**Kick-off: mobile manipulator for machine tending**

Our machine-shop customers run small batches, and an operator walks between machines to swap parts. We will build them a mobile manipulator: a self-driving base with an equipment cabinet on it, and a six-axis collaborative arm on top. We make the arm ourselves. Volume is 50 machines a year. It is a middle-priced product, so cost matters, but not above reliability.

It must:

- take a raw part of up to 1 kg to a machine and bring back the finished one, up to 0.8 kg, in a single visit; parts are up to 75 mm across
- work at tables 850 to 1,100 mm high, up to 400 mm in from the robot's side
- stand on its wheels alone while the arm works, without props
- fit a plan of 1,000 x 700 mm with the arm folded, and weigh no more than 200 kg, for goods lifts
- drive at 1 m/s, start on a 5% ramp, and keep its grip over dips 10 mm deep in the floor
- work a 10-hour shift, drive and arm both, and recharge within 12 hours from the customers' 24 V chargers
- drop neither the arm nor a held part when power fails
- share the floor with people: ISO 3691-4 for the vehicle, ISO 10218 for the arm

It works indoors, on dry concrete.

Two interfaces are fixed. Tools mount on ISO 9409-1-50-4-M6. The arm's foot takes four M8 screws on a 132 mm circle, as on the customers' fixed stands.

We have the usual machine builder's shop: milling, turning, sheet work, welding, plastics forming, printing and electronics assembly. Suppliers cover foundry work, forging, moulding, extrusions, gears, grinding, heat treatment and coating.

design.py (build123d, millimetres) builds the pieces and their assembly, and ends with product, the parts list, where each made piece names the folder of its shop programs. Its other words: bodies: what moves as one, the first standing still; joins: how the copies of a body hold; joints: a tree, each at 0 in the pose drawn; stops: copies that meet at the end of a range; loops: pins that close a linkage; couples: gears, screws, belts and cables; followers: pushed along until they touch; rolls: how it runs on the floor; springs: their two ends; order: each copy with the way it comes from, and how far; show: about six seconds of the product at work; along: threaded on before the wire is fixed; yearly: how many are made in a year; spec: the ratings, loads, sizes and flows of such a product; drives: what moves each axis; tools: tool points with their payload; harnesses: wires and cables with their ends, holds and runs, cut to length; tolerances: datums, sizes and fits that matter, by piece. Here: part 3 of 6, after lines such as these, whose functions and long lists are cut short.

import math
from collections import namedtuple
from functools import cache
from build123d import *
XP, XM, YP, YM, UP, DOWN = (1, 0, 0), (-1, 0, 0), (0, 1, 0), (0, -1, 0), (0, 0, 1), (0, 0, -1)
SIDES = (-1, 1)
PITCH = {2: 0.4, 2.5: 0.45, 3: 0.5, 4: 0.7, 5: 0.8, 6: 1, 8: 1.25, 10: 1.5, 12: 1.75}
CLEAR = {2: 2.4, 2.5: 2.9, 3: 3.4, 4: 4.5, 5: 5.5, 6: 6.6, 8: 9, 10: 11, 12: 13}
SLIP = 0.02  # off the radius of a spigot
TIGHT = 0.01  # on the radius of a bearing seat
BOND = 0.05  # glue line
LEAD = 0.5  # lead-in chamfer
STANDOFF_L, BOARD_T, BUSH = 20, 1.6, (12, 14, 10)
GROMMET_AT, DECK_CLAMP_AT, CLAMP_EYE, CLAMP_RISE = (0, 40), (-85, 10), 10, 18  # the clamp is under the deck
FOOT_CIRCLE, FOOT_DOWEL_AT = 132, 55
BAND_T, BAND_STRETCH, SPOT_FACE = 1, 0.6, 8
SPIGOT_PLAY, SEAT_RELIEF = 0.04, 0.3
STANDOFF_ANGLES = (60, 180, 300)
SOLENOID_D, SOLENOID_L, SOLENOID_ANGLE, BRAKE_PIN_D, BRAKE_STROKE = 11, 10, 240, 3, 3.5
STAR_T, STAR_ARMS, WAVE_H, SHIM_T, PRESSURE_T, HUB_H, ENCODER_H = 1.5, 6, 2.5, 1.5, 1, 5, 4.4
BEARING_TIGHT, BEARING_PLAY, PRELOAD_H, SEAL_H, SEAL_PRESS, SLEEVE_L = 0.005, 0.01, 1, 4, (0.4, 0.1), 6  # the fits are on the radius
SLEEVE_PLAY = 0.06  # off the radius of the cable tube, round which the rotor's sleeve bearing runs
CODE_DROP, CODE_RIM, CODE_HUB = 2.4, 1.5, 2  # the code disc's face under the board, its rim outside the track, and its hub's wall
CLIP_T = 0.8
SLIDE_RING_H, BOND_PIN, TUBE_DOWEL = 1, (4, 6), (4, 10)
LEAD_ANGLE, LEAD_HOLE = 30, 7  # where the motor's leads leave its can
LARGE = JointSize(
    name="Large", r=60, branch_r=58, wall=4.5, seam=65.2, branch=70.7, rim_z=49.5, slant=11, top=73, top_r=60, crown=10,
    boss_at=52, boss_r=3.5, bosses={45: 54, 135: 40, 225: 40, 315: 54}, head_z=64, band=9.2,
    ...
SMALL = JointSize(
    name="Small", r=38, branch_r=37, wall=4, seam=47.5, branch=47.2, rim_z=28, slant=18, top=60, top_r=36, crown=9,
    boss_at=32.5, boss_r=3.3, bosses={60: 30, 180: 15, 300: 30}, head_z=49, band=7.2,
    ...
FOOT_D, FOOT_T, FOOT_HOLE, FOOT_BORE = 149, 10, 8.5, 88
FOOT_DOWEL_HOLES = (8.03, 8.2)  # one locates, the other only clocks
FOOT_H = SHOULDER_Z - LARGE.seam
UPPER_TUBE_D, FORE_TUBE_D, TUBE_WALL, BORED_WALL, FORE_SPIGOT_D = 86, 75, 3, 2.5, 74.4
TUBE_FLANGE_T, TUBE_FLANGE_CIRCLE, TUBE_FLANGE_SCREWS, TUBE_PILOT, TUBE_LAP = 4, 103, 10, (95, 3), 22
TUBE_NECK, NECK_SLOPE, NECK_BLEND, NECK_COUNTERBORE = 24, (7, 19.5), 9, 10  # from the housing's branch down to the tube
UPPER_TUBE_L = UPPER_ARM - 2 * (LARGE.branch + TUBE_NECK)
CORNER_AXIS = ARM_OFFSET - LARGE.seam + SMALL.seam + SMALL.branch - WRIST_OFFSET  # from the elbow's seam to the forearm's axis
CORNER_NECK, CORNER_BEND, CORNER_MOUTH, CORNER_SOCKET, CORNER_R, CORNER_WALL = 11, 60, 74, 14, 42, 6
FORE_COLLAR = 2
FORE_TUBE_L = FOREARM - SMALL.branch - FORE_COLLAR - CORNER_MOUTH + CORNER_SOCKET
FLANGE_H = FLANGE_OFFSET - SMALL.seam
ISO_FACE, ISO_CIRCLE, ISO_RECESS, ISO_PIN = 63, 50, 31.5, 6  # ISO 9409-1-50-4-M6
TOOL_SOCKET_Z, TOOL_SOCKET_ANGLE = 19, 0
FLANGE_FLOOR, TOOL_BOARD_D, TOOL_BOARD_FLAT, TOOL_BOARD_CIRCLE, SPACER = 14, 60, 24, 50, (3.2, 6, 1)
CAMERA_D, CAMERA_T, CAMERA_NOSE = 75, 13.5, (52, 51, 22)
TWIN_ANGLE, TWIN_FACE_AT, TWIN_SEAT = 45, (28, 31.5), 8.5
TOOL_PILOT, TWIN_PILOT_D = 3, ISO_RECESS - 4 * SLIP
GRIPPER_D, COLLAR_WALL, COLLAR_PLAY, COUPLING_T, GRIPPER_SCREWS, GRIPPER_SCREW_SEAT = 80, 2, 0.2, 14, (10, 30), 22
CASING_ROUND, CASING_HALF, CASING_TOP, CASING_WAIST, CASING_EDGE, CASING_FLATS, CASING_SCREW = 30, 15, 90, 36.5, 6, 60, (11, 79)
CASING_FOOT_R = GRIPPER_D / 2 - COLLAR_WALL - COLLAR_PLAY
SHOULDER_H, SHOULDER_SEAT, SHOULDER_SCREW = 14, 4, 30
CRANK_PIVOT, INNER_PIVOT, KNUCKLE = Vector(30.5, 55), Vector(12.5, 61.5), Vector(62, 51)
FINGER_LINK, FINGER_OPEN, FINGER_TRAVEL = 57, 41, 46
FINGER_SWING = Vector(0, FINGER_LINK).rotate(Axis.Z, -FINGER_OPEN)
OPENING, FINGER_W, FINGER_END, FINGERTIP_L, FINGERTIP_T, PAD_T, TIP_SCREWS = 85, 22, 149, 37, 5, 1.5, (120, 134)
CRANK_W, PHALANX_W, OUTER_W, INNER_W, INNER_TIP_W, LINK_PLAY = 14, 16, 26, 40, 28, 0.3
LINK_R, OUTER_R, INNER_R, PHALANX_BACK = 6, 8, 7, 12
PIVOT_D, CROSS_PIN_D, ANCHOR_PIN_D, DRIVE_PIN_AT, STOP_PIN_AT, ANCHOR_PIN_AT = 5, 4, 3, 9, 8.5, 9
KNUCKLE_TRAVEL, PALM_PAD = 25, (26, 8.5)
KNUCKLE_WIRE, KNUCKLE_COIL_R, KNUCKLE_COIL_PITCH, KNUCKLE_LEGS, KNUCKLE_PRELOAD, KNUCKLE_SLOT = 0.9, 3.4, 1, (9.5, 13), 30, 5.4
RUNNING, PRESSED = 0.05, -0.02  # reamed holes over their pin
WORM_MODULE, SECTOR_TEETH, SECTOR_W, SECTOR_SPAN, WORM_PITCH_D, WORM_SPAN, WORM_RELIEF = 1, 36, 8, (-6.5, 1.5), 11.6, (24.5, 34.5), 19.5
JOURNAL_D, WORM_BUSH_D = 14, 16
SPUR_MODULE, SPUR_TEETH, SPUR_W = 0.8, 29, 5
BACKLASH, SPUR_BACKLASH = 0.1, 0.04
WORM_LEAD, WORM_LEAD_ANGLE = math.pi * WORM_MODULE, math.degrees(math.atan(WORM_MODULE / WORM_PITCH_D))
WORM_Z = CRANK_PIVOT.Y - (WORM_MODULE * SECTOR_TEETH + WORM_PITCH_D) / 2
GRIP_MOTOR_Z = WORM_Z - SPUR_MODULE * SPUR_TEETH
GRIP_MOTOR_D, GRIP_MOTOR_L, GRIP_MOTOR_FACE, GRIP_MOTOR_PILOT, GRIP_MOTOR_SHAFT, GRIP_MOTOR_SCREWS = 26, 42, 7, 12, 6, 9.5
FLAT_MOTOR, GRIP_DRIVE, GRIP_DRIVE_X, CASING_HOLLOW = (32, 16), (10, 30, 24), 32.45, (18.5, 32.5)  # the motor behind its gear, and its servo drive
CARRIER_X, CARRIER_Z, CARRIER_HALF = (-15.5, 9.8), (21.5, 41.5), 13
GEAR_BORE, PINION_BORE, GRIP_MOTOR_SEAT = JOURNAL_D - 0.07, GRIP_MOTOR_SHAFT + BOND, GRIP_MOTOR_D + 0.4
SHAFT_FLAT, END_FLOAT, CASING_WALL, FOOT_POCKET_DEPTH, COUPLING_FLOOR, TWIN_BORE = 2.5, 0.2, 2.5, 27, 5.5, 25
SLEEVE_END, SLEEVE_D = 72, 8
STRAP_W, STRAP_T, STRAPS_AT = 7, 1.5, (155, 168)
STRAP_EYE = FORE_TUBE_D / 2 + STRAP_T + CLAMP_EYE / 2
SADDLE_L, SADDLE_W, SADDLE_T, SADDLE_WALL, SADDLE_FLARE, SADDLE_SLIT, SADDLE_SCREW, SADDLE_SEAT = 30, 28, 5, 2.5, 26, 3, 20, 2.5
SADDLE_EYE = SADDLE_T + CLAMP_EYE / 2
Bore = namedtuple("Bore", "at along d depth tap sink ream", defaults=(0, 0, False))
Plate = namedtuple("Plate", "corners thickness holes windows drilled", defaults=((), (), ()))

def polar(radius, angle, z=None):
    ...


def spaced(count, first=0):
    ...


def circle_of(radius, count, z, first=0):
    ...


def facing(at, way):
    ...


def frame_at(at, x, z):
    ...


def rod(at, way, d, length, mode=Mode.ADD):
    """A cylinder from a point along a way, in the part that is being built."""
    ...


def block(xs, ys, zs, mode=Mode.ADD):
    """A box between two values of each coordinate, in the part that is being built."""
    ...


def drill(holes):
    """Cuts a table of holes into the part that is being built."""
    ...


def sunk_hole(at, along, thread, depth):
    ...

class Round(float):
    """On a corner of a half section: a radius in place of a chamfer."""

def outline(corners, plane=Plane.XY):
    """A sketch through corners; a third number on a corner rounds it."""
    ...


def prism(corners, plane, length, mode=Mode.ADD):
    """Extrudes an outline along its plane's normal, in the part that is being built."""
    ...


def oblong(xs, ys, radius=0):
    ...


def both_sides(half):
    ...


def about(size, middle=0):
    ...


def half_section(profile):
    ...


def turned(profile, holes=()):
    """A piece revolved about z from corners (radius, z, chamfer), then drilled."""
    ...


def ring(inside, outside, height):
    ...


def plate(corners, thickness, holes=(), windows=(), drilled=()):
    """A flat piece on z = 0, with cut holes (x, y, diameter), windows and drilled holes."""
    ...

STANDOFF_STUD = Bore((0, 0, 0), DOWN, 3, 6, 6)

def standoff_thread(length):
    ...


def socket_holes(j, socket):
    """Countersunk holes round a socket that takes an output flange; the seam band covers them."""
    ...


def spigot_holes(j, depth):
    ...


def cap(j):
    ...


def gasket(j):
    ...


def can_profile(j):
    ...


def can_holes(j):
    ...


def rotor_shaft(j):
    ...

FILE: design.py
def circlip(j):
    groove, outside, thickness = j.clip
    with BuildPart() as piece:
        add(ring(groove, outside, thickness))
        block((0, outside), about(2), (0, thickness), Mode.SUBTRACT)
        drill([Bore(((groove + outside) / 4 - 0.3, side * 2.5, 0), UP, 1.2, thickness) for side in SIDES])
    return piece.part

def cable_tube_profile(j):
    """z = 0 is the output's face. One end is pressed into the disc, the other carries the encoder ring and its nut."""
    outer, bore, stub, seat, end = j.tube[0] / 2 - SLEEVE_PLAY, j.tube[1] / 2, j.nut.thread / 2, j.board_z + j.seam, j.tube_end + j.seam
    return [(bore, -j.spigot_l), (stub + 2 * TIGHT, -j.spigot_l, 0.3), (stub + 2 * TIGHT, j.disc_floor), (outer, j.disc_floor), (outer, seat, 0.3), (stub, seat), (stub, end, 0.3), (bore, end)]


def code_disc(j):
    """Its hub is bonded to the rotor shaft; the board reads the lines on its upper face."""
    bore, hub, rim = (j.shaft[0] + BOND) / 2, j.shaft[0] / 2 + CODE_HUB, j.rings[0] / 2
    face, top = j.board_z - CODE_DROP - j.encoder_z, j.shaft_end - j.encoder_z
    return turned([(bore, 0), (rim, 0), (rim, face), (hub, face), (hub, top), (bore, top)])


def shaft_nut(nut):
    with BuildPart() as piece:
        revolve(half_section([(nut.thread / 2, 0), (nut.outside / 2, 0, 1), (nut.outside / 2, nut.height), (nut.thread / 2, nut.height)]), Axis.Z)
        with PolarLocations(nut.outside / 2, 4):
            Box(4, nut.slot, 2 * nut.height, mode=Mode.SUBTRACT)
    return piece.part


def wire_bush(j):
    r = j.tube[1] / 2
    return turned([(r - 0.5, -4), (r + 0.03, -4, 0.2), (r + 0.03, 0), (j.nut.thread / 2, 0), (j.nut.thread / 2, 0.8), (r - 0.5, 0.8, 0.7)])


def bus_clip(j):
    x, _, z = j.clip_eye
    with BuildPart() as piece:
        prism([(x, -3), (3, -3, 2.5), (3, 3, 2.5), (x, 3)], Plane.XY, CLIP_T)
        rod((x, -3, z), YP, j.bus_d + 2 * CLIP_T, 6)
        drill([Bore((x, -3, z), YP, j.bus_d, 6), Bore((0, 0, 0), UP, 3.2, CLIP_T)])
    return piece.part


def output_flange_profile(j):
    tube, spigot, pilot, bearing = j.nut.thread / 2, j.spigot_r - SPIGOT_PLAY, j.pilot[0] / 2 - SLIP, j.bearing[1] / 2 + BEARING_PLAY
    return [(tube, -j.spigot_l), (spigot, -j.spigot_l, LEAD), (spigot, 0), (pilot, 0), (pilot, j.pilot[1], LEAD), (bearing, j.pilot[1], LEAD),
            (bearing, j.disc_floor), (tube, j.disc_floor, 0.3)]


def output_flange_holes(j):
    seats = circle_of(j.out_circle / 2, j.gear_screws, -j.spigot_l)
    return ([Bore(p, UP, CLEAR[j.thread], j.spigot_l + 0.5) for p in seats] + [Bore(p, UP, 2 * j.thread, j.thread + 0.2) for p in seats]
            + spigot_holes(j, 5 + j.thread))


def star_outline(j):
    hub, tip = j.star
    return [c for a in spaced(STAR_ARMS, SOLENOID_ANGLE + 180 / STAR_ARMS)
            for c in ((*polar(tip, a - 6), 0.8), (*polar(tip, a + 6), 0.8), (*polar(hub, a + 180 / STAR_ARMS), 3))]


def board_holes(j):
    return [(0, 0, j.board[1])] + [(*polar(j.standoff_at, a), 3.2) for a in STANDOFF_ANGLES]


def joint_board(j):
    with BuildPart() as piece:
        rod((0, 0, 0), UP, j.board[0], BOARD_T)
        drill([Bore((x, y, 0), UP, d, BOARD_T) for x, y, d in board_holes(j)])
    return piece.part


def reducer_case(j):
    low, high, body = j.seat - j.gear_flange, j.seat - 2, j.gear_body / 2
    return turned([(j.out_d / 2 + 0.1, 1 - j.seam), (body, 1 - j.seam, LEAD), (body, low), (j.gear_d / 2, low), (j.gear_d / 2, j.seat), (body, j.seat),
                   (body, j.gear_end, LEAD), (j.seal_d / 2, j.gear_end), (j.seal_d / 2, j.gear_end - SEAL_H), (j.wave[1] / 2 + 0.4, j.gear_end - SEAL_H),
                   (j.wave[1] / 2 + 0.4, high), (j.out_d / 2 + 0.1, high)],
                  [Bore(p, UP, CLEAR[j.thread], j.gear_flange) for p in circle_of(j.gear_circle / 2, j.gear_screws, low, 180 / j.gear_screws)])


def reducer_seal(j):
    """Its lip faces the grease. Lip and rim have their free sizes."""
    lip, case = j.wave[1] / 2 - SEAL_PRESS[0], j.seal_d / 2 + SEAL_PRESS[1]
    return turned([(lip, 1), (lip + 0.8, 0.5), (lip + 1.5, SEAL_H - 1), (case - 1, SEAL_H - 1), (case - 1, 0), (case, 0), (case, SEAL_H), (lip + 0.8, SEAL_H)])


def slide_ring(j):
    return ring(2 * (j.branch_r + BOND), 2 * (j.branch_r + BAND_T), SLIDE_RING_H)


def reducer_threads(j):
    return [Bore(p, UP, j.thread, 2 * j.thread, 2 * j.thread) for p in circle_of(j.out_circle / 2, j.gear_screws, 0)]


def reducer_output(j):
    top, bore, recess = j.gear_height - 2.2, j.wave[1] / 2 + 0.4, j.pilot[1] + 1
    return turned([(j.pilot[0] / 2, 0, LEAD), (j.out_d / 2, 0, LEAD), (j.out_d / 2, top), (bore, top), (bore, recess), (j.pilot[0] / 2, recess)], reducer_threads(j))


def wave_generator(j):
    return turned([(j.wave[0] / 2, j.seat - 8), (j.wave[1] / 2, j.seat - 8), (j.wave[1] / 2, j.gear_end + 1), (j.wave[0] / 2, j.gear_end + 1, LEAD)])


def stator(j):
    outer, inner = (d / 2 for d in j.stator)
    with BuildPart() as piece:
        revolve(half_section(oblong((inner, outer), (0, j.stack))), Axis.Z)
        revolve(half_section(oblong((inner + 1.3, outer - 1.8), (-j.winding, j.stack + j.winding), 1)), Axis.Z)  # end windings
    return piece.part


def bearing_ring(j, outer):
    bore, outside, width = j.bearing
    race = bore + (outside - bore) / 3
    with BuildPart() as piece:
        revolve(half_section(oblong(((race + 0.1) / 2, outside / 2) if outer else (bore / 2, race / 2), (0, width), 0.3)), Axis.Z)
        play = 0.05 * outer
        revolve(half_section(oblong((race / 2 - 0.5, race / 2 + 1.5 + play), about(width / 2 + 2 * play, width / 2))), Axis.Z, mode=Mode.SUBTRACT if outer else Mode.ADD)
    return piece.part


def make_large_cap():
    return cap(LARGE)


def make_small_cap():
    return cap(SMALL)


def make_large_gasket():
    return gasket(LARGE)


def make_small_gasket():
    return gasket(SMALL)


def make_large_seam_band():
    return ring(2 * (LARGE.branch_r - BAND_STRETCH), 2 * (LARGE.branch_r + BAND_T), LARGE.band)


def make_small_seam_band():
    return ring(2 * (SMALL.branch_r - BAND_STRETCH), 2 * (SMALL.branch_r + BAND_T), SMALL.band)


def make_large_motor_can():
    return turned(can_profile(LARGE), can_holes(LARGE))


def make_small_motor_can():
    return turned(can_profile(SMALL), can_holes(SMALL))


def make_large_rotor_shaft():
    return rotor_shaft(LARGE)


def make_small_rotor_shaft():
    return rotor_shaft(SMALL)


def make_large_output_disc():
    return turned(output_flange_profile(LARGE), output_flange_holes(LARGE))


def make_small_output_disc():
    return turned(output_flange_profile(SMALL), output_flange_holes(SMALL))


def make_large_cable_tube():
    return turned(cable_tube_profile(LARGE))


def make_small_cable_tube():
    return turned(cable_tube_profile(SMALL))


def make_large_brake_star():
    return plate(star_outline(LARGE), STAR_T, [(0, 0, LARGE.shaft[0] + 0.3)])


def make_small_brake_star():
    return plate(star_outline(SMALL), STAR_T, [(0, 0, SMALL.shaft[0] + 0.3)])


def make_large_joint_board():
    return joint_board(LARGE)


def make_small_joint_board():
    return joint_board(SMALL)


def make_large_reducer_case():
    return reducer_case(LARGE)


def make_small_reducer_case():
    return reducer_case(SMALL)


def make_large_reducer_output():
    return reducer_output(LARGE)


def make_small_reducer_output():
    return reducer_output(SMALL)


def make_large_wave_generator():
    return wave_generator(LARGE)


def make_small_wave_generator():
    return wave_generator(SMALL)


def make_large_stator():
    return stator(LARGE)


def make_small_stator():
    return stator(SMALL)


def make_large_rotor():
    return ring(LARGE.rotor_bore, LARGE.stator[1] - 1.2, LARGE.stack + 4)


def make_small_rotor():
    return ring(SMALL.rotor_bore, SMALL.stator[1] - 1.2, SMALL.stack + 4)


def make_large_bearing_inner_ring():
    return bearing_ring(LARGE, False)


def make_large_bearing_outer_ring():
    return bearing_ring(LARGE, True)


def make_small_bearing_inner_ring():
    return bearing_ring(SMALL, False)


def make_small_bearing_outer_ring():
    return bearing_ring(SMALL, True)


def wave_spring(s):
    return ring(s.inside, s.outside, WAVE_H)  # the room that its three nested turns take at working height


def make_large_wave_washer():
    return wave_spring(LARGE.spring)


def make_small_wave_washer():
    return wave_spring(SMALL.spring)


def make_large_shim_ring():
    return ring(LARGE.shaft[0] + 0.1, LARGE.shim_d, SHIM_T)


def make_small_shim_ring():
    return ring(SMALL.shaft[0] + 0.1, SMALL.shim_d, SHIM_T)


def make_large_reducer_seal():
    return reducer_seal(LARGE)


def make_small_reducer_seal():
    return reducer_seal(SMALL)


def make_large_slide_ring():
    return slide_ring(LARGE)


def make_small_slide_ring():
    return slide_ring(SMALL)


def make_large_circlip():
    return circlip(LARGE)


def make_small_circlip():
    return circlip(SMALL)


def make_large_pressure_washer():
    return ring(LARGE.shaft[0] + 0.1, LARGE.shim_d, PRESSURE_T)


def make_small_pressure_washer():
    return ring(SMALL.shaft[0] + 0.1, SMALL.shim_d, PRESSURE_T)


def make_large_preload_washer():
    return ring(LARGE.preload.inside, LARGE.preload.outside, PRELOAD_H)  # the room that its waves take


def make_small_preload_washer():
    return ring(SMALL.preload.inside, SMALL.preload.outside, PRELOAD_H)  # the room that its waves take


def make_large_sleeve_bearing():
    return ring(LARGE.tube[0] + SLIP, LARGE.shaft[1] + 2 * SLIP, SLEEVE_L)


def make_small_sleeve_bearing():
    return ring(SMALL.tube[0] + SLIP, SMALL.shaft[1] + 2 * SLIP, SLEEVE_L)


def make_large_shaft_nut():
    return shaft_nut(LARGE.nut)


def make_small_shaft_nut():
    return shaft_nut(SMALL.nut)


def make_large_wire_bush():
    return wire_bush(LARGE)


def make_small_wire_bush():
    return wire_bush(SMALL)


def make_large_bus_clip():
    return bus_clip(LARGE)


def make_small_bus_clip():
    return bus_clip(SMALL)


def make_lead_grommet():
    r = LEAD_HOLE / 2 - BOND
    return turned([(2.9, -7), (r, -7), (r, 0), (4.5, 0), (4.5, 1), (2.9, 1, LEAD)])


def make_large_motor_encoder_ring():
    return code_disc(LARGE)


def make_small_motor_encoder_ring():
    return code_disc(SMALL)


def make_large_output_encoder_ring():
    return ring(LARGE.nut.thread + SLIP, LARGE.rings[1], ENCODER_H)


def make_small_output_encoder_ring():
    return ring(SMALL.nut.thread + SLIP, SMALL.rings[1], ENCODER_H)


def make_brake_solenoid():
    guide, top = BRAKE_PIN_D / 2 + 0.04, 4 + BRAKE_STROKE
    return turned([(0, -5), (2, -5), (2, 0), (SOLENOID_D / 2, 0), (SOLENOID_D / 2, SOLENOID_L, LEAD), (guide, SOLENOID_L), (guide, top), (2.54, top), (2.54, 1.5), (0, 1.5)])


def make_brake_pin():
    return turned([(0, 1.5), (2.5, 1.5), (2.5, 4), (BRAKE_PIN_D / 2, 4), (BRAKE_PIN_D / 2, SOLENOID_L + 0.5, LEAD), (0, SOLENOID_L + 0.5)])


# ---------------------------------------------------------------- arm: foot, tubes, elbow corner, tool flange
def foot_profile():
    j, floor = LARGE, FOOT_H - LARGE.spigot_l
    return [(FOOT_BORE / 2, 0), (FOOT_D / 2, 0, LEAD), (FOOT_D / 2, FOOT_T, 1.5), (j.branch_r, FOOT_T, 1), (j.branch_r, FOOT_H), (j.spigot_r, FOOT_H, LEAD),
            (j.spigot_r, floor), (FOOT_BORE / 2, floor, LEAD)]


def foot_holes():
    return ([Bore(p, UP, FOOT_HOLE, FOOT_T + 0.5) for p in circle_of(FOOT_CIRCLE / 2, 4, 0, 45)]
            + [Bore(p, UP, d, 6, ream=d < 8.1) for p, d in zip(circle_of(FOOT_DOWEL_AT, 2, 0), FOOT_DOWEL_HOLES)] + socket_holes(LARGE, Pos(0, 0, FOOT_H)))


def make_arm_foot():
    return turned(foot_profile(), foot_holes())


def tube_flange_profile():
    tube, pilot, top, (low, high) = UPPER_TUBE_D / 2, TUBE_PILOT[0] / 2 - SLIP, TUBE_NECK + TUBE_LAP, NECK_SLOPE
    lap = tube - BORED_WALL - BOND
    return [(tube, -TUBE_PILOT[1], 1), (pilot, -TUBE_PILOT[1], LEAD), (pilot, 0), (LARGE.branch_r, 0), (LARGE.branch_r, low, Round(NECK_BLEND)), (tube, high, Round(NECK_BLEND)),
            (tube, TUBE_NECK), (lap, TUBE_NECK), (lap, top, 1), (lap - 3.5, top, 1), (lap - 3.5, high), (tube, low + 4)]


def tube_flange_holes():
    return [Bore(p, UP, CLEAR[5], TUBE_FLANGE_T + 0.5) for p in circle_of(TUBE_FLANGE_CIRCLE / 2, TUBE_FLANGE_SCREWS, 0, 18)]


NECK_SEATS = [Bore((*h.at[:2], NECK_SLOPE[1]), DOWN, NECK_COUNTERBORE, NECK_SLOPE[1] - TUBE_FLANGE_T) for h in tube_flange_holes()]  # the screws' heads lie under the neck's skin
TUBE_DOWEL_HOLE = Bore((TUBE_FLANGE_CIRCLE / 2, 0, 0), UP, TUBE_DOWEL[0] + PRESSED, 7, ream=True)


def bond_pin_holes(d, z):
    """Two flush pins clock each bonded end, and hold it if the bond fails"""
    return [Bore((side * d / 2, 0, z), (-side, 0, 0), BOND_PIN[0] + PRESSED, 6, ream=True) for side in SIDES]


TUBE_END_PINS = bond_pin_holes(UPPER_TUBE_D - 2 * BORED_WALL, TUBE_NECK + TUBE_LAP / 2)
UPPER_TUBE_PINS = [h for z in (TUBE_LAP / 2, UPPER_TUBE_L - TUBE_LAP / 2) for h in bond_pin_holes(UPPER_TUBE_D, z)]


def make_tube_end():
    return turned(tube_flange_profile(), tube_flange_holes() + NECK_SEATS + [TUBE_DOWEL_HOLE] + TUBE_END_PINS)


def bored_end(d, end, inward):
    """From a tube's end inward."""
    depth = end + inward * (TUBE_LAP + 1)
    return [(d / 2 - BORED_WALL, end, LEAD), (d / 2 - BORED_WALL, depth), (d / 2 - TUBE_WALL, depth)]


def upper_tube_profile():
    return [(UPPER_TUBE_D / 2, 0), (UPPER_TUBE_D / 2, UPPER_TUBE_L), *bored_end(UPPER_TUBE_D, UPPER_TUBE_L, -1), *bored_end(UPPER_TUBE_D, 0, 1)[::-1]]


def make_upper_arm_tube():
    return turned(upper_tube_profile(), UPPER_TUBE_PINS)


CORNER_SOCKET_AT = frame_at((CORNER_MOUTH - CORNER_SOCKET, 0, CORNER_AXIS), UP, XP)


@cache
def corner_body(wall=0, past=0):
    """A quarter turn that narrows from the elbow's seam (z = 0) to the forearm's socket; with a wall, the room in it."""
    sections = []
    for turn in range(0, 91, 15):
        c, s = polar(1, turn)
        inside, outside = (Vector(CORNER_BEND - (CORNER_BEND + side * LARGE.branch_r) * c, 0, CORNER_NECK + (CORNER_AXIS + side * CORNER_R - CORNER_NECK) * s) for side in SIDES)
        across = outside - inside
        with BuildSketch(Plane(origin=(inside + outside) / 2, x_dir=across, z_dir=Vector(YP).cross(across))) as section:
            Circle(across.length / 2 - wall)
        sections.append(section.sketch.face())
    with BuildPart() as body:
        loft(sections)
        extrude(sections[0], CORNER_NECK + past, dir=DOWN)
        extrude(sections[-1], CORNER_MOUTH - CORNER_BEND + past, dir=XP)
    return body.part


def corner_tube_holes():
    mouths = [Plane(CORNER_SOCKET_AT * facing(polar(CORNER_R, a, CORNER_SOCKET / 2), polar(-1, a, 0))) for a in spaced(4, 45)]
    return [sunk_hole(tuple(m.origin), tuple(m.z_dir), 3, CORNER_WALL) for m in mouths]


def corner_holes():
    return socket_holes(LARGE, Rot(180, 0, 0)) + corner_tube_holes()


def make_elbow_corner():
    with BuildPart() as piece:
        add(corner_body())
        add(corner_body(CORNER_WALL, 5), mode=Mode.SUBTRACT)
        rod((0, 0, 0), UP, 2 * LARGE.spigot_r, LARGE.spigot_l, Mode.SUBTRACT)
        rod((CORNER_MOUTH, 0, CORNER_AXIS), XM, FORE_SPIGOT_D + 2 * BOND, CORNER_SOCKET, Mode.SUBTRACT)
        drill(corner_holes())
    return piece.part


def forearm_tube_holes():
    return [Bore(polar(FORE_SPIGOT_D / 2, a, CORNER_SOCKET / 2), polar(-1, a, 0), 3, 8, 5) for a in spaced(4, 45)] + bond_pin_holes(FORE_TUBE_D, FORE_TUBE_L - TUBE_LAP / 2)


def forearm_tube_profile():
    r, spigot, step = FORE_TUBE_D / 2, FORE_SPIGOT_D / 2, CORNER_SOCKET + 0.3
    return [(r - TUBE_WALL, 0), (spigot, 0, LEAD), (spigot, step), (r, step), (r, FORE_TUBE_L), *bored_end(FORE_TUBE_D, FORE_TUBE_L, -1)]


def make_forearm_tube():
    return turned(forearm_tube_profile(), forearm_tube_holes())


def forearm_end_profile():
    j, lap, top = SMALL, FORE_TUBE_D / 2 - BORED_WALL - BOND, FORE_COLLAR + TUBE_LAP
    return [(26, SEAT_RELIEF - j.spigot_l, 1), (j.spigot_r - SLIP, SEAT_RELIEF - j.spigot_l, LEAD), (j.spigot_r - SLIP, 0), (FORE_TUBE_D / 2, 0), (FORE_TUBE_D / 2, FORE_COLLAR),
            (lap, FORE_COLLAR), (lap, top, 1), (lap - 3, top), (lap - 3, 6), (26, 0)]


def forearm_end_holes():
    return spigot_holes(SMALL, 9) + bond_pin_holes(FORE_TUBE_D - 2 * BORED_WALL, FORE_COLLAR + TUBE_LAP / 2)


def make_forearm_end():
    return turned(forearm_end_profile(), forearm_end_holes())


def tool_flange_profile():
    j, floor = SMALL, FLANGE_H - SMALL.spigot_l
    return [(0, 6), (ISO_RECESS / 2, 6), (ISO_RECESS / 2, 0, LEAD), (ISO_FACE / 2, 0, LEAD), (ISO_FACE / 2, 6.5), (j.branch_r, 6.5, 2.5), (j.branch_r, FLANGE_H),
            (j.spigot_r, FLANGE_H, 0.3), (j.spigot_r, floor), (31, floor), (31, FLANGE_FLOOR), (0, FLANGE_FLOOR)]


TOOL_BOARD_SCREWS = circle_of(TOOL_BOARD_CIRCLE / 2, 2, FLANGE_FLOOR, 45)


def tool_flange_holes():
    mouth, inward = polar(SMALL.branch_r, TOOL_SOCKET_ANGLE, TOOL_SOCKET_Z), polar(-1, TOOL_SOCKET_ANGLE, 0)
    return ([Bore(p, UP, 6, 11.7, 9.7) for p in circle_of(ISO_CIRCLE / 2, 4, 0)] + [Bore(polar(ISO_CIRCLE / 2, 135, 0), UP, ISO_PIN + 0.02, 7, ream=True)]
            + [Bore(mouth, inward, 11, LEAD), Bore(mouth, inward, 8, 12, 9)] + socket_holes(SMALL, Pos(0, 0, FLANGE_H))
            + [Bore(p, DOWN, 3, 8.5, 6.5) for p in TOOL_BOARD_SCREWS])


def make_tool_flange():
    return turned(tool_flange_profile(), tool_flange_holes())


def make_tool_board():
    with BuildPart() as piece:
        rod((0, 0, 0), UP, TOOL_BOARD_D, BOARD_T)
        split(bisect_by=Plane.YZ.offset(TOOL_BOARD_FLAT), keep=Keep.BOTTOM)
        drill([Bore((x, y, 0), UP, 3.2, BOARD_T) for x, y, _ in TOOL_BOARD_SCREWS])
    return piece.part


def make_board_spacer():
    return ring(*SPACER)


def make_socket_cap():
    return turned([(4, 2.5), (5, 2.5), (5, 10.5, 0.8), (0, 10.5), (0, 9), (4, 9)])


def make_tool_socket():
    return turned([(0, -6), (4, -6), (4, 0), (5, 0), (5, 2), (4, 2), (4, 9), (2.8, 9), (2.8, 3), (0, 3)])


# ---------------------------------------------------------------- tool
def iso_holes(z, way, depth, first=0):
    return [Bore(p, way, CLEAR[6], depth) for p in circle_of(ISO_CIRCLE / 2, 4, z, first)]


def make_wrist_camera():
    width, reach, height = CAMERA_NOSE
    pilot = ISO_RECESS / 2
    with BuildPart() as piece:
        revolve(half_section([(0, -TOOL_PILOT), (pilot - SLIP, -TOOL_PILOT, LEAD), (pilot - SLIP, 0), (CAMERA_D / 2, 0, LEAD), (CAMERA_D / 2, CAMERA_T, LEAD),
                              (pilot, CAMERA_T), (pilot, CAMERA_T - 4), (0, CAMERA_T - 4)]), Axis.Z)
        prism(oblong(about(width), (20, reach), 8), Plane.XY, CAMERA_T)
        prism(oblong(about(width), (33, reach), 8), Plane.XY, height)
        drill(iso_holes(0, UP, CAMERA_T) + [Bore(polar(ISO_CIRCLE / 2, 45, 0), UP, ISO_PIN + RUNNING, CAMERA_T)]
              + [Bore((x, 42, height), DOWN, d, 1) for x, d in ((-16, 11), (0, 8), (16, 11))])  # lens between two lamps
    return piece.part


TWIN_FACES = [Pos(side * TWIN_FACE_AT[0], 0, TWIN_FACE_AT[1]) * Rot(0, side * TWIN_ANGLE, 0) * Rot(0, 0, -90) for side in (1, -1)]


def twin_outline():
    run, rise = polar(ISO_FACE / 2, TWIN_ANGLE)
    x, z = TWIN_FACE_AT
    return both_sides([(CAMERA_D / 2, 0), (x + run, z - rise), (x - run, z + rise)])


TWIN_WINDOW = both_sides([(22, TWIN_SEAT, 4.2), (31.5, 18, 4.2), (14.5, 35, 4.2), (9, 29.5, 4.2)])


def twin_holes():
    return (iso_holes(0, UP, TWIN_SEAT + 1) + [Bore((0, 0, -TOOL_PILOT), UP, TWIN_BORE, TOOL_PILOT + TWIN_SEAT + 1), Bore(polar(ISO_CIRCLE / 2, 45, 0), UP, ISO_PIN + PRESSED, 6, ream=True)]
            + [Bore(tuple((face * Pos(p)).position), tuple(-Plane(face).z_dir), 6, 12, 10.2) for face in TWIN_FACES for p in circle_of(ISO_CIRCLE / 2, 4, 0, 45)])


def make_twin_bracket():
    with BuildPart() as piece:
        prism(twin_outline(), Plane.XZ.offset(-ISO_FACE / 2), ISO_FACE)
        prism(TWIN_WINDOW, Plane.XZ.offset(-ISO_FACE / 2), ISO_FACE, Mode.SUBTRACT)
        rod((0, 0, 0), DOWN, TWIN_PILOT_D, TOOL_PILOT)
        for face in TWIN_FACES:
            rod(face.position, -Plane(face).z_dir, ISO_RECESS, TOOL_PILOT + 1, Mode.SUBTRACT)
        drill(twin_holes() + [Bore(p, UP, 11, ISO_FACE) for p in circle_of(ISO_CIRCLE / 2, 4, TWIN_SEAT)])
    return piece.part


def coupling_profile():
    pilot = ISO_RECESS / 2 - 2 * SLIP
    return [(12.5, -TOOL_PILOT), (pilot, -TOOL_PILOT, LEAD), (pilot, 0), (GRIPPER_D / 2, 0, 3), (GRIPPER_D / 2, COUPLING_T, LEAD), (12.5, COUPLING_T)]


def coupling_holes():
    return (iso_holes(COUPLING_T, DOWN, COUPLING_T + 0.5, 45)
            + [Bore((a * GRIPPER_SCREWS[0], b * GRIPPER_SCREWS[1], COUPLING_T), DOWN, 4, 11.5, 9.5) for a in SIDES for b in SIDES])


COUPLING_POCKETS = [both_sides([(25, -24, 4.2), (35.5, -12.5, 4.2), (35.5, 12.5, 4.2), (25, 24, 4.2)]),
                    oblong((28, GRIPPER_D / 2 + 6), about(SLEEVE_D + 0.6), 3.2)]  # for the motor and its drive, and for the cable


def make_gripper_coupling():
    with BuildPart() as piece:
        revolve(half_section(coupling_profile()), Axis.Z)
        for corners in COUPLING_POCKETS:
            prism(corners, Plane.XY.offset(COUPLING_FLOOR), COUPLING_T, Mode.SUBTRACT)
        drill(coupling_holes())
    return piece.part


def collar_profile():
    outer, inner = GRIPPER_D / 2, GRIPPER_D / 2 - COLLAR_WALL
    return [(inner, 0, 0.3), (outer, 0, LEAD), (outer, CASING_ROUND, LEAD), (inner, CASING_ROUND, 0.3)]


def make_gripper_collar():
    """It rings both halves of the casing, and closes the motor's room."""
    return turned(collar_profile())


def make_shoulder_cover():
    """Half a dome, which rounds the collar into the casing's flat and holds the collar down."""
    r = GRIPPER_D / 2 + LEAD
    with BuildPart() as piece:
        revolve(outline([(0, 0), (r, 0), (r, 5, 4), (r - 13, SHOULDER_H - 3, 25), (CASING_HALF, SHOULDER_H), (0, SHOULDER_H)], Plane.XZ), Axis.Z)
        split(bisect_by=Plane.XZ.offset(-COLLAR_PLAY / 2), keep=Keep.BOTTOM)
        prism(oblong(*(about(2 * (half + COLLAR_PLAY)) for half in (CASING_WAIST, CASING_HALF)), CASING_EDGE + COLLAR_PLAY), Plane.XY, SHOULDER_H, Mode.SUBTRACT)
        drill([Bore((0, SHOULDER_SCREW, z), UP, d, SHOULDER_H) for z, d in ((0, CLEAR[3]), (SHOULDER_SEAT, 6.5))])
    return piece.part


def casing_outline(foot=0):
    return both_sides([(CASING_WAIST, foot), (CASING_WAIST, 42, 12), (42, 56, 14), (28, CASING_TOP, 20)])


CRANK_ARM, OUTER_ARM = KNUCKLE - CRANK_PIVOT, CRANK_PIVOT + FINGER_SWING - KNUCKLE
CRANK_ANGLE, OUTER_ANGLE = (math.degrees(math.atan2(arm.Y, arm.X)) for arm in (CRANK_ARM, OUTER_ARM))


def crank_pocket(side):
    """The crank lies on its floor at full opening."""
    floor = [CRANK_PIVOT + Vector(p).rotate(Axis.Z, CRANK_ANGLE) for p in ((-8.5, -LINK_R - 5), (1, -LINK_R - 5), (5, -LINK_R), (22, -LINK_R))]
    corners = [(p.X, p.Y, *r) for p, r in zip(floor, ([2.2], [2.2], [], [2.2]))] + [(52, 72, 2.2), (21, 72, 2.2)]
    return [(side * x, *more) for x, *more in corners], (CRANK_W + LINK_PLAY) / 2


def casing_pockets(hand):
    """Outline and depth of the rooms for the carrier, gear, spur gears, motor, worms, sectors and cranks, and of the hollows, one of which takes the drive."""
    play, end, deep, (left, right), (near, far) = 0.05, WORM_SPAN[1] + END_FLOAT / 2, GRIP_MOTOR_D / 2 + 0.3, CARRIER_X, CASING_HOLLOW
    can_r, can_x = FLAT_MOTOR[0] / 2 + 0.4, GRIP_MOTOR_FACE - GRIP_MOTOR_L + FLAT_MOTOR[1] + 0.5
    hollows = [(about(50), (45, 57)), (about(58), (66, 73.5)), (about(11), (50, 85)), ((-far, -near), (4, 50)), ((near, far), (-4, 50))]
    hollows += [(about(width, side * x), ys) for side in SIDES for x, width, ys in ((21.5, 9, (50, 78)), (24.5, 15, (60, 67)))]
    carrier = [(0, -4), (right + play, -4), (right + play, CARRIER_Z[1] + play), (left - play, CARRIER_Z[1] + play), (left - play, CARRIER_Z[0] - play), (0, CARRIER_Z[0] - play)]
    rooms = [([(*c, 2.2) for c in carrier], CARRIER_HALF + play), (oblong((-far, 16), (-4, 16.5), 2.2), deep), (oblong((-far, 16), (10, 27), 2.2), 10.8),
             (oblong((5, 16), (23, 48), 2.2), CARRIER_HALF + play), (oblong((-41, can_x), (-4, GRIP_MOTOR_Z + can_r), 2.2), can_r),
             (oblong((-end, end), about(18.6, WORM_Z), 2.2), JOURNAL_D / 2 + 0.3), (oblong(about(104), (35.5, 55), 2.2), SECTOR_W / 2 + 0.4), *map(crank_pocket, SIDES)]
    rooms += [(oblong(xs, ys, 2.2), CASING_HALF - CASING_WALL) for xs, ys in hollows]
    return [([(hand * c[0], *c[1:]) for c in corners], depth) for corners, depth in rooms]


def casing_holes():
    x, y = CASING_SCREW
    return ([Bore((side * p.X, p.Y, 0), UP, PIVOT_D + RUNNING, CASING_HALF + 1, ream=True) for p in (CRANK_PIVOT, INNER_PIVOT) for side in SIDES]
            + [Bore((x, y, CASING_HALF), DOWN, CLEAR[4], CASING_HALF + 0.5), Bore((x, y, CASING_HALF), DOWN, 8, 4.2), Bore((-x, y, 0), UP, 4, 12.5, 11)]
            + [Bore((side * GRIPPER_SCREWS[0], CASING_ROUND, GRIPPER_SCREWS[1]), YM, d, depth) for side in SIDES
               for d, depth in ((CLEAR[4], CASING_ROUND + 0.5), (8, CASING_ROUND - GRIPPER_SCREW_SEAT))] + [Bore((0, CASING_ROUND, SHOULDER_SCREW), YM, 3, 9, 7)])


FOOT_POCKETS = [oblong(about(48), (15, 23.5), 3.2),  # the motor's leads run through them to the drive
                *[[(side * x, z, 3.2) for x, z in ((18, 9), (28, 9), (28, 22), (18, 30.5))] for side in SIDES]]


def casing_half(hand):
    """One half, split on z = 0; y runs toward the fingers."""
    with BuildPart() as piece:
        prism(casing_outline(), Plane.XY, CASING_HALF)
        fillet(piece.edges().group_by(Axis.Z)[-1].sort_by(Axis.Y)[1:], CASING_EDGE)
        with BuildSketch(Plane.XZ):
            Circle(CASING_FOOT_R)
            Rectangle(CASING_FLATS, GRIPPER_D, align=(Align.CENTER, Align.MIN), mode=Mode.INTERSECT)
        extrude(amount=-CASING_ROUND)
        for corners, depth in casing_pockets(hand):
            prism(corners, Plane.XY, depth, Mode.SUBTRACT)
        for corners in FOOT_POCKETS:
            prism(corners, Plane.XZ, -FOOT_POCKET_DEPTH, Mode.SUBTRACT)
        drill(casing_holes())
    return piece.part


def make_rear_casing():
    return casing_half(1)


def make_front_casing():
    return casing_half(-1)


def carrier_holes():
    left, right = CARRIER_X
    screws = [(right, GRIP_MOTOR_Z, side * GRIP_MOTOR_SCREWS) for side in SIDES]
    return ([Bore((left, WORM_Z, 0), XP, WORM_BUSH_D, right - left + 1, ream=True), Bore((right, GRIP_MOTOR_Z, 0), XM, GRIP_MOTOR_PILOT, 6)]
            + [sunk_hole(p, XM, 2.5, 4) for p in screws])


def carrier_outline():
    (left, right), (low, high) = CARRIER_X, CARRIER_Z
    return [(GRIP_MOTOR_FACE, 0.2), (right, 0.2), (right, high, 2.5), (left, high, 2.5), (left, low, 2.5), (GRIP_MOTOR_FACE, low, 5.2)]


def make_gear_carrier():
    with BuildPart() as piece:
        prism(carrier_outline(), Plane.XY.offset(-CARRIER_HALF), 2 * CARRIER_HALF)
        rod((GRIP_MOTOR_FACE, GRIP_MOTOR_Z, 0), XM, GRIP_MOTOR_SEAT, GRIP_MOTOR_L, Mode.SUBTRACT)
        drill(carrier_holes())
    return piece.part


def gear_sketch(module, teeth, backlash):
    """Involute teeth of 20 degrees, the first on +x."""
    pitch, pressure = module * teeth / 2, math.radians(20)
    base = pitch * math.cos(pressure)

    def half(radius):
        roll = math.acos(min(1, base / radius))
        return math.degrees((math.pi * module / 2 - backlash) / (2 * pitch) + math.tan(pressure) - pressure - math.tan(roll) + roll)

    radii = (pitch - 1.25 * module, pitch, pitch + module)
    flanks = [[polar(r, a + side * half(r)) for r in radii[::-side]] for a in spaced(teeth) for side in SIDES]
    edges = [e for flank, after in zip(flanks, flanks[1:] + flanks[:1]) for e in (Edge.make_three_point_arc(*flank), Edge.make_line(flank[-1], after[0]))]
    return Face(Wire(edges))


def spur_gear(bore, flat=None):
    with BuildPart() as piece:
        extrude(gear_sketch(SPUR_MODULE, SPUR_TEETH, SPUR_BACKLASH), SPUR_W, dir=UP)
        Hole(bore / 2)
        if flat:
            block((flat, bore), about(bore), (0, SPUR_W))
    return piece.part


def make_shaft_gear():
    return spur_gear(GEAR_BORE)


def make_motor_pinion():
    return spur_gear(PINION_BORE, SHAFT_FLAT + SLIP)


def sector_holes():
    return [Bore((0, 0, 0), UP, PIVOT_D + PRESSED, SECTOR_W + 1, ream=True), Bore(polar(DRIVE_PIN_AT, 90 + CRANK_ANGLE, 0), UP, CROSS_PIN_D + PRESSED, SECTOR_W + 1, ream=True)]

def sector_blank():
    first, last = (k * 360 / SECTOR_TEETH for k in SECTOR_SPAN)
    with BuildSketch() as blank:
        add(outline([polar(10, first), polar(30, first), polar(30, last), polar(14, last), (4.5, 13.5, 3), (-3.5, 13.5, 3), (-6.5, -3.5, 4)]))
        Circle(WORM_MODULE * (SECTOR_TEETH + 2) / 2, mode=Mode.INTERSECT)
    return blank.sketch


def worm_sector(hand):
    """Its teeth lean by the lead angle of the worm of the same hand."""
    twist = hand * math.degrees(2 * SECTOR_W / (SECTOR_TEETH * WORM_PITCH_D))
    teeth = gear_sketch(WORM_MODULE, SECTOR_TEETH, BACKLASH).rotate(Axis.Z, -twist / 2)
    with BuildPart() as piece:
        extrude(sector_blank(), SECTOR_W, dir=UP)
        add(Solid.extrude_linear_with_rotation(teeth, (0, 0, 0), (0, 0, SECTOR_W), twist), mode=Mode.INTERSECT)
        drill(sector_holes())
    return piece.part


def make_right_worm_sector():
    return worm_sector(1)


def make_left_worm_sector():
    return worm_sector(-1)


def worm_shaft_profile():
    tip, neck, journal = WORM_PITCH_D / 2 + WORM_MODULE, WORM_PITCH_D / 2 - 1.25 * WORM_MODULE - 0.1, JOURNAL_D / 2 - SLIP
    half = [(journal, WORM_RELIEF), (neck, WORM_RELIEF), (neck, WORM_SPAN[0]), (tip, WORM_SPAN[0]), (tip, WORM_SPAN[1]), (0, WORM_SPAN[1])]
    return [(r, -z) for r, z in reversed(half)] + half


def worm_gap(radius):
    """Half the width of the worm's groove."""
    return WORM_LEAD / 4 + (radius - WORM_PITCH_D / 2) * math.tan(math.radians(20))


def make_worm_shaft():
    """A right-hand worm at +z and a left-hand one at -z; a groove faces +x under each crank's pivot."""
    lead, pitch = WORM_LEAD, WORM_PITCH_D / 2
    flank = [(r, worm_gap(r)) for r in (pitch - 1.25 * WORM_MODULE, pitch + 1.2 * WORM_MODULE)]
    with BuildPart() as piece:
        revolve(half_section(worm_shaft_profile()), Axis.Z)
        for side in SIDES:
            gap = outline(flank + [(r, -w) for r, w in reversed(flank)], Plane.XZ).face()
            groove = Solid.sweep(gap, Edge.make_helix(lead, lead, pitch, lefthand=side < 0), is_frenet=True)
            for turn in range(-3, 2) if side > 0 else range(-2, 3):
                add(Pos(0, 0, side * CRANK_PIVOT.X + turn * lead) * groove, mode=Mode.SUBTRACT)
    return piece.part


Link = namedtuple("Link", "outline width slots holes corner", defaults=(2.2,))


def link_pin(at, d, width, fit=PRESSED):
    return Bore((at[0], at[1], width / 2), DOWN, d + fit, width + 1, ream=True)


def bar_outline(length, radius):
    return oblong((-radius, length + radius), (-radius, radius), radius - 0.1)


STOP_PIN, ANCHOR_PIN = Vector(-STOP_PIN_AT, LINK_R + CROSS_PIN_D / 2), Vector(-ANCHOR_PIN_AT, 0)  # from the knuckle, x along the crank
HORN_X = CRANK_ARM.length + STOP_PIN.rotate(Axis.Z, -KNUCKLE_TRAVEL).X + CROSS_PIN_D / 2 + RUNNING
HEEL = tuple(CRANK_PIVOT - INNER_PIVOT)
FINGER_ROOT = INNER_PIVOT + FINGER_SWING
TIP_SEAT = OPENING / 2 + PAD_T + FINGERTIP_T - FINGER_ROOT.X
# Slots are (from x, to x, width), and the y of their floor if they have one. The knuckle's spring holds the outer link's stop pin on the crank, and the pads stay parallel.
# A part that meets the inner link opens the knuckle, as far as the crank's horn, and the fingertip wraps round it.
CRANK = Link([(-LINK_R, -LINK_R, 5.9), (CRANK_ARM.length + 5.5, -LINK_R, 5.5), (CRANK_ARM.length + 5.5, 13, 4), (HORN_X, 13, 1), (HORN_X, LINK_R, 3.2), (-LINK_R, LINK_R, 5.9)],
             CRANK_W, [(-12, 16, SECTOR_W + 0.4), (CRANK_ARM.length - 13, CRANK_ARM.length + 12, KNUCKLE_SLOT)],
             [link_pin((x, 0), d, CRANK_W) for x, d in ((0, PIVOT_D), (DRIVE_PIN_AT, CROSS_PIN_D), (CRANK_ARM.length - ANCHOR_PIN_AT, ANCHOR_PIN_D))]
             + [link_pin((CRANK_ARM.length, 0), PIVOT_D, CRANK_W, RUNNING)])
OUTER_LINK = Link([(-OUTER_R, -OUTER_R, OUTER_R - 0.5), (OUTER_ARM.length / 2, -OUTER_R - 2, 100), (OUTER_ARM.length + OUTER_R, -OUTER_R + 0.5, OUTER_R - 0.5),
                   (OUTER_ARM.length + OUTER_R, OUTER_R - 1, OUTER_R - 0.5), (22, 13.5, 40), (1, 13.5, 7), (-OUTER_R, 4, 7)], OUTER_W,
                  [(-14, 17.5, CRANK_W + LINK_PLAY), (OUTER_ARM.length - 15, OUTER_ARM.length + 14, PHALANX_W + LINK_PLAY), (13, OUTER_ARM.length - 7, OUTER_W - 5, 2 - OUTER_R)],
                  [link_pin((x, 0), PIVOT_D, OUTER_W) for x in (0, OUTER_ARM.length)] + [link_pin(tuple(STOP_PIN.rotate(Axis.Z, CRANK_ANGLE - OUTER_ANGLE)), CROSS_PIN_D, OUTER_W)], 3.2)
INNER_LINK = Link(bar_outline(FINGER_LINK, INNER_R), INNER_W, [(-12, 33, 2 * CASING_HALF + LINK_PLAY), (FINGER_LINK - 14, FINGER_LINK + 12, PHALANX_W + LINK_PLAY)],
                  [link_pin((0, 0), PIVOT_D, INNER_W), link_pin((FINGER_LINK, 0), PIVOT_D, INNER_TIP_W)])
INNER_STEP = 39
PHALANX = Link([(-6, -4.5, 4), (HEEL[0] + 4, HEEL[1] - 7.5, 5), (HEEL[0] + 8.5, HEEL[1] + 5, 6), (TIP_SEAT + PHALANX_BACK, 10, 10), (TIP_SEAT + 8, 34, 4), (TIP_SEAT + 3, 39),
                (TIP_SEAT, 39), (TIP_SEAT, 4.8, 2.1), (-6, 4.8, 2.5)], PHALANX_W, [],
               [link_pin(p, PIVOT_D, PHALANX_W, RUNNING) for p in ((0, 0), HEEL)]
               + [Bore((TIP_SEAT + PHALANX_BACK, y - FINGER_ROOT.Y, 0), XM, d, PHALANX_BACK - floor) for y in TIP_SCREWS for d, floor in ((CLEAR[3], -0.5), (6.5, 5.5))])


def slot_outline(link, slot):
    return oblong(slot[:2], about(slot[2]), link.corner)


def finger_link(link, step=None):
    with BuildPart() as piece:
        prism(link.outline, Plane.XY.offset(-link.width / 2), link.width)
        for slot in link.slots:
            prism(slot_outline(link, slot), Plane.XZ.offset(-20), 20 - slot[3] if slot[3:] else 40, Mode.SUBTRACT)
        for side in SIDES if step else ():
            block((step, 2 * FINGER_LINK), about(20), (side * INNER_TIP_W / 2, side * INNER_W), Mode.SUBTRACT)
        drill(link.holes)
    return piece.part


def make_finger_crank():
    return finger_link(CRANK)


def make_outer_link():
    return finger_link(OUTER_LINK)


def make_inner_link():
    return finger_link(INNER_LINK, INNER_STEP)


def make_finger_phalanx():
    return finger_link(PHALANX)


def leg_root(pin, d, side):
    """The angle at which a leg leaves the knuckle spring's coil to press on a pin."""
    reach = KNUCKLE_COIL_R + (KNUCKLE_WIRE + d) / 2
    return math.degrees(math.atan2(pin.Y, pin.X) + side * math.acos(reach / pin.length))


KNUCKLE_START = leg_root(STOP_PIN, CROSS_PIN_D, 1)
KNUCKLE_WOUND = 4 * 360 + leg_root(ANCHOR_PIN, ANCHOR_PIN_D, -1) - KNUCKLE_START
KNUCKLE_COIL_H = KNUCKLE_COIL_PITCH * KNUCKLE_WOUND / 360


def make_knuckle_spring():
    """Its legs cross, so that it winds up as the knuckle opens."""
    with BuildPart() as piece:
        revolve(outline(oblong(about(KNUCKLE_WIRE, KNUCKLE_COIL_R), about(KNUCKLE_COIL_H + KNUCKLE_WIRE), 0.4), Plane.XZ), Axis.Z)  # its close coils
        for side, angle, length in zip(SIDES, (0, KNUCKLE_WOUND), KNUCKLE_LEGS[::-1]):
            rod(polar(KNUCKLE_COIL_R, angle, side * KNUCKLE_COIL_H / 2), polar(1, angle + side * 90, 0), KNUCKLE_WIRE - SLIP, length)
    return piece.part


def make_palm_pad():
    return plate(oblong(*map(about, PALM_PAD), 2), PAD_T)


FINGERTIP = Plate(oblong(about(FINGER_W), (-FINGERTIP_L, 0), 4), FINGERTIP_T, drilled=[Bore((0, y - FINGER_END, 0), UP, 3, FINGERTIP_T + 2, FINGERTIP_T + 1) for y in TIP_SCREWS])


def make_fingertip():
    return plate(*FINGERTIP)


def make_finger_pad():
    return plate(FINGERTIP.corners, PAD_T)


GRIP_MOTOR_THREADS = [Bore((0, side * GRIP_MOTOR_SCREWS, 0), DOWN, 2.5, 6.5, 6.5) for side in SIDES]


def make_gripper_motor():
    r, pilot, shaft, can, joint = GRIP_MOTOR_D / 2, GRIP_MOTOR_PILOT / 2 - SLIP, GRIP_MOTOR_SHAFT / 2 + 0.03, FLAT_MOTOR[0] / 2, FLAT_MOTOR[1] - GRIP_MOTOR_L
    return turned([(0, -GRIP_MOTOR_L), (can, -GRIP_MOTOR_L, 2), (can, joint, LEAD), (r, joint), (r, 0, LEAD), (pilot, 0), (pilot, 2), (shaft, 2), (shaft, -8), (0, -8)], GRIP_MOTOR_THREADS)


def make_gripper_motor_shaft():
    with BuildPart() as piece:
        revolve(half_section([(0, -7.9), (GRIP_MOTOR_SHAFT / 2, -7.9), (GRIP_MOTOR_SHAFT / 2, 8, 0.3), (0, 8)]), Axis.Z)
        block((SHAFT_FLAT, GRIP_MOTOR_SHAFT), about(GRIP_MOTOR_SHAFT), (2.5, 10), Mode.SUBTRACT)
    return piece.part


def make_gripper_drive():
    """Its heat plate is x = 0; the cable leaves along x."""
    thickness, length, width = GRIP_DRIVE
    with BuildPart() as piece:
        prism(oblong((-SLEEVE_D / 2 - 0.2, length - SLEEVE_D / 2 - 0.2), about(width), 1.5), Plane.YZ, -thickness)
    return piece.part


def make_gripper_cable_sleeve():
    end = SLEEVE_END - GRIP_DRIVE_X
    return turned([(0, 0), (SLEEVE_D / 2, 0), (SLEEVE_D / 2, end - 25), (3.2, end), (0, end)])


def make_forearm_strap():
    with BuildPart() as piece:
        rod((0, 0, 0), UP, FORE_TUBE_D + 2 * STRAP_T, STRAP_W)
        rod((STRAP_EYE, 0, 0), UP, CLAMP_EYE + 4 * STRAP_T, STRAP_W)
        drill([Bore((0, 0, 0), UP, FORE_TUBE_D, STRAP_W), Bore((STRAP_EYE, 0, 0), UP, CLAMP_EYE, STRAP_W)])
    return piece.part


def make_upper_arm_strap():
    return ring(UPPER_TUBE_D, UPPER_TUBE_D + 2 * STRAP_T, STRAP_W)


def saddle_horn(wall):
    """The half section of the eye, which flares at both ends so that a pull can't kink the cables."""
    waist, half = CLAMP_EYE / 2 + wall, SADDLE_L / 2
    mouth = waist + SADDLE_FLARE - math.sqrt(SADDLE_FLARE ** 2 - half ** 2)
    with BuildSketch(Plane.XZ) as sketch:
        with BuildLine():
            ThreePointArc((mouth, -half), (waist, 0), (mouth, half))
            Polyline((mouth, half), (0, half), (0, -half), (mouth, -half))
        make_face()
    return sketch.sketch


def cable_saddle(j):
    """The cables run along z, and are pressed in through its slit one by one; the hollow of its foot clocks it on the joint's barrel."""
    floor, tail = -CLAMP_EYE / 2, -SADDLE_SCREW - 7
    with BuildPart() as piece:
        revolve(saddle_horn(SADDLE_WALL), Axis.Z)
        block((floor, 0), about(SADDLE_W - 2), about(SADDLE_L))
        revolve(saddle_horn(0), Axis.Z, mode=Mode.SUBTRACT)
        block((0, SADDLE_W), about(SADDLE_SLIT), about(SADDLE_L), Mode.SUBTRACT)
        prism(both_sides([(7, tail, 5), (SADDLE_W / 2, -SADDLE_L / 2 - 1, 3), (SADDLE_W / 2, SADDLE_L / 2 + 1, 2)]), Plane.YZ.offset(floor + 0.1), -2 * SADDLE_T)
        rod((-SADDLE_EYE - j.r, 0, tail), UP, 2 * j.r, 2 * SADDLE_L, Mode.SUBTRACT)
        rod((-SADDLE_EYE - j.r, -SADDLE_W, -SADDLE_SCREW - j.saddle_z), YP, 2 * j.r - 0.4, 2 * SADDLE_W, Mode.SUBTRACT)  # clears the housing's branch
        drill([Bore((0, 0, -SADDLE_SCREW), XM, d, depth) for d, depth in ((CLEAR[j.thread], SADDLE_EYE + 1), (2 * j.thread + 1, SADDLE_EYE - SADDLE_SEAT))])
    return piece.part


def make_large_cable_saddle():
    return cable_saddle(LARGE)


def make_small_cable_saddle():
    return cable_saddle(SMALL)


def make_worm_bush():
    return ring(JOURNAL_D, WORM_BUSH_D + 2 * TIGHT, BUSH[2])


def make_plain_bush():
    return ring(BUSH[0], BUSH[1] + 2 * TIGHT, BUSH[2])


# ================================================================ where every copy sits, and in which order it goes in
STANDARDS = {"Cap screw": "ISO4762", "Button screw": "ISO7380", "Countersunk screw": "ISO10642", "Dowel pin": "ISO2338", "Nut": "ISO4032", "Lock nut": "ISO10511",
             "Clinch nut": "CLINCH"}
ALU, CAST_ALU, SHEET_ALU, PROFILE_ALU, STEEL = "aluminium 6061-T6", "aluminium A356", "aluminium 5052-H32", "aluminium 6063-T6", "mild steel S235"
SILVER, BLACK_ALU, WHITE, PALE_BLUE, GREY = "anodised aluminium", "#1a1c20 anodised", "#eef2f6 paint", "#a5d3ea paint", "#8e9a96 paint"
PIECES, PLACES, BODIES = {}, {}, {"chassis": []}
JOINS, JOINTS, STOPS, LOOPS, COUPLES, DRIVES, SPRINGS, FOLLOWERS, TOOLS, HARNESSES, ORDER = ([] for _ in range(11))


def made(name, material, finish, **more):
    PIECES[name] = {"folder": name.lower().replace(" ", "_"), "material": material, "finish": finish, **more}


def bought(name, sold_as, material, finish, grams, tapped=(), studs=(), **more):
    PIECES[name] = {"bought": sold_as, "material": material, "finish": finish, "grams": grams, **more}
    threads = [{"male": male, "d": h.d, "pitch": PITCH.get(h.d, 1.5), "from": h.at, "to": tuple(Vector(h.at) + Vector(h.along) * h.tap)}
               for male, table in ((False, tapped), (True, studs)) for h in table if h.tap]
    if threads:
        PIECES[name]["threads"] = threads


def copies(name, piece):
    return [place * piece for place in PLACES[name]]


class Bench:
    """Places copies in one frame and on one body, and writes the steps of their assembly."""

    def __init__(self, frame=Location(), body="chassis", steps=None):
        self.frame, self.body, self.steps = frame, body, [] if steps is None else steps

    def moved(self, by=Location(), body=None):
        return Bench(self.frame * by, body or self.body, self.steps)

    def aside(self, by=Location(), body=None):
        return Bench(self.frame * by, body or self.body)

    def point(self, *at):
        return [round(v, 4) for v in (self.frame * Pos(*at)).position]

    def way(self, way):
        return [round(v, 7) for v in (self.frame * Pos(*way)).position - self.frame.position]

    def put(self, piece, at=Location(), body=None):
        """Screws are set with thread lock; those that touch ABS or PC, which it would crack, have a nylon patch instead."""
        kind, _, size = piece.partition(",")[0].rpartition(" ")
        if kind in STANDARDS:
            piece += ", thread lock" if kind.endswith("screw") and "," not in piece else ""
            PIECES[piece] = {"bought": f"{STANDARDS[kind]} {size}"}
        PLACES.setdefault(piece, []).append(self.frame * at)
        copy = f"{piece}-{len(PLACES[piece])}"
        BODIES.setdefault(body or self.body, []).append(copy)
        return copy

    def step(self, names, way=UP, travel=60):
        self.steps.append({"put": list(names), "from": self.way(way), "travel": travel} if self.steps else {"put": list(names)})
        return self.steps[-1]["put"]

    def fit(self, piece, at=Location(), way=UP, travel=60, body=None, **joins):
        copy, = self.step([self.put(piece, at, body)], way, travel)
        for how, others in joins.items():
            JOINS.extend([copy, other, how] for other in ([others] if isinstance(others, str) else others))
        return copy

    def screws(self, piece, points, way=UP, travel=None):
        return self.step([self.put(piece, facing(p, way)) for p in points], way, travel or float(piece.partition(",")[0].partition("x")[2] or 15) + 6)

    def clinch(self, sheet, d, points, way):
        JOINS.extend([nut, sheet, "press"] for nut in self.screws(f"Clinch nut M{d}", points, way, 10))

    def lead_in(self, copy, *moves):
        """A step of several straight moves, from the copy's place outward."""
        self.steps.append({"put": [copy], "path": [self.way(move) for move in moves]})
        return copy

    def take(self, name, other, way=UP, travel=60):
        first = not self.steps
        self.steps.append({"group": name, "steps": other.steps})
        self.steps.append({"put": ["@" + name]} if first else {"put": ["@" + name], "from": self.way(way), "travel": travel})

    def joint(self, name, moves, at=(0, 0, 0), axis=UP, kind="hinge", on=None, **more):
        JOINTS.append({"name": name, "type": kind, "on": on or self.body, "moves": moves, "at": self.point(*at), "axis": self.way(axis), **more})


line = Bench(steps=ORDER)
for name, length in (("Standoff", STANDOFF_L), ("Long standoff", LARGE.post)):
    bought(name, f"hexagon standoff M3 x {length}, male and female", "brass", "brass", 0.15 * length, [standoff_thread(length)], [STANDOFF_STUD])


# ---------------------------------------------------------------- base
BLACK_PAINT = "#16181c paint"
for name in ("Chassis plate", "Load post", "Side wall", "End wall", "Scanner bracket", "Service bracket", "Rocker hanger", "Outer hanger", "Wheel rocker", "Pivot tube"):
    made(name, STEEL, BLACK_PAINT)
for name in ("Top cover", "Side skirt", "End skirt", "Skirt block"):
    made(name, "ABS", "#eef2f4 plastic")
for name in ("Scanner guard", "Corner guard"):
    made(name, "PA12", "black plastic")
for kind, grams in (("Side", 30), ("End", 16)):
    made(f"{kind} light diffuser", "acrylic", "#5cffc0 plastic")
    bought(f"{kind} LED strip", f"self-adhesive LED strip 24 V {grams // 5} W", "flexible board", "white plastic", grams)
made("Electronics tray", SHEET_ALU, "aluminium")
made("Power board", "FR4", "green")
made("Wheel hub", ALU, BLACK_ALU)
made("Wheel spring", "spring steel", "steel")
made("Spring seat", STEEL, "zinc steel")
CASTOR = "swivel castor 125 x 32, stem M12 x 25, 100 kg"
bought("Castor head", CASTOR, "zinc steel", "zinc steel", 110, studs=[Bore((0, 0, 0), UP, 12, 25, 25)])
bought("Castor fork", CASTOR, "zinc steel", "#a9bcc4 paint", 230)
bought("Castor wheel", CASTOR, "PA6", "#4a5868 plastic", 190)
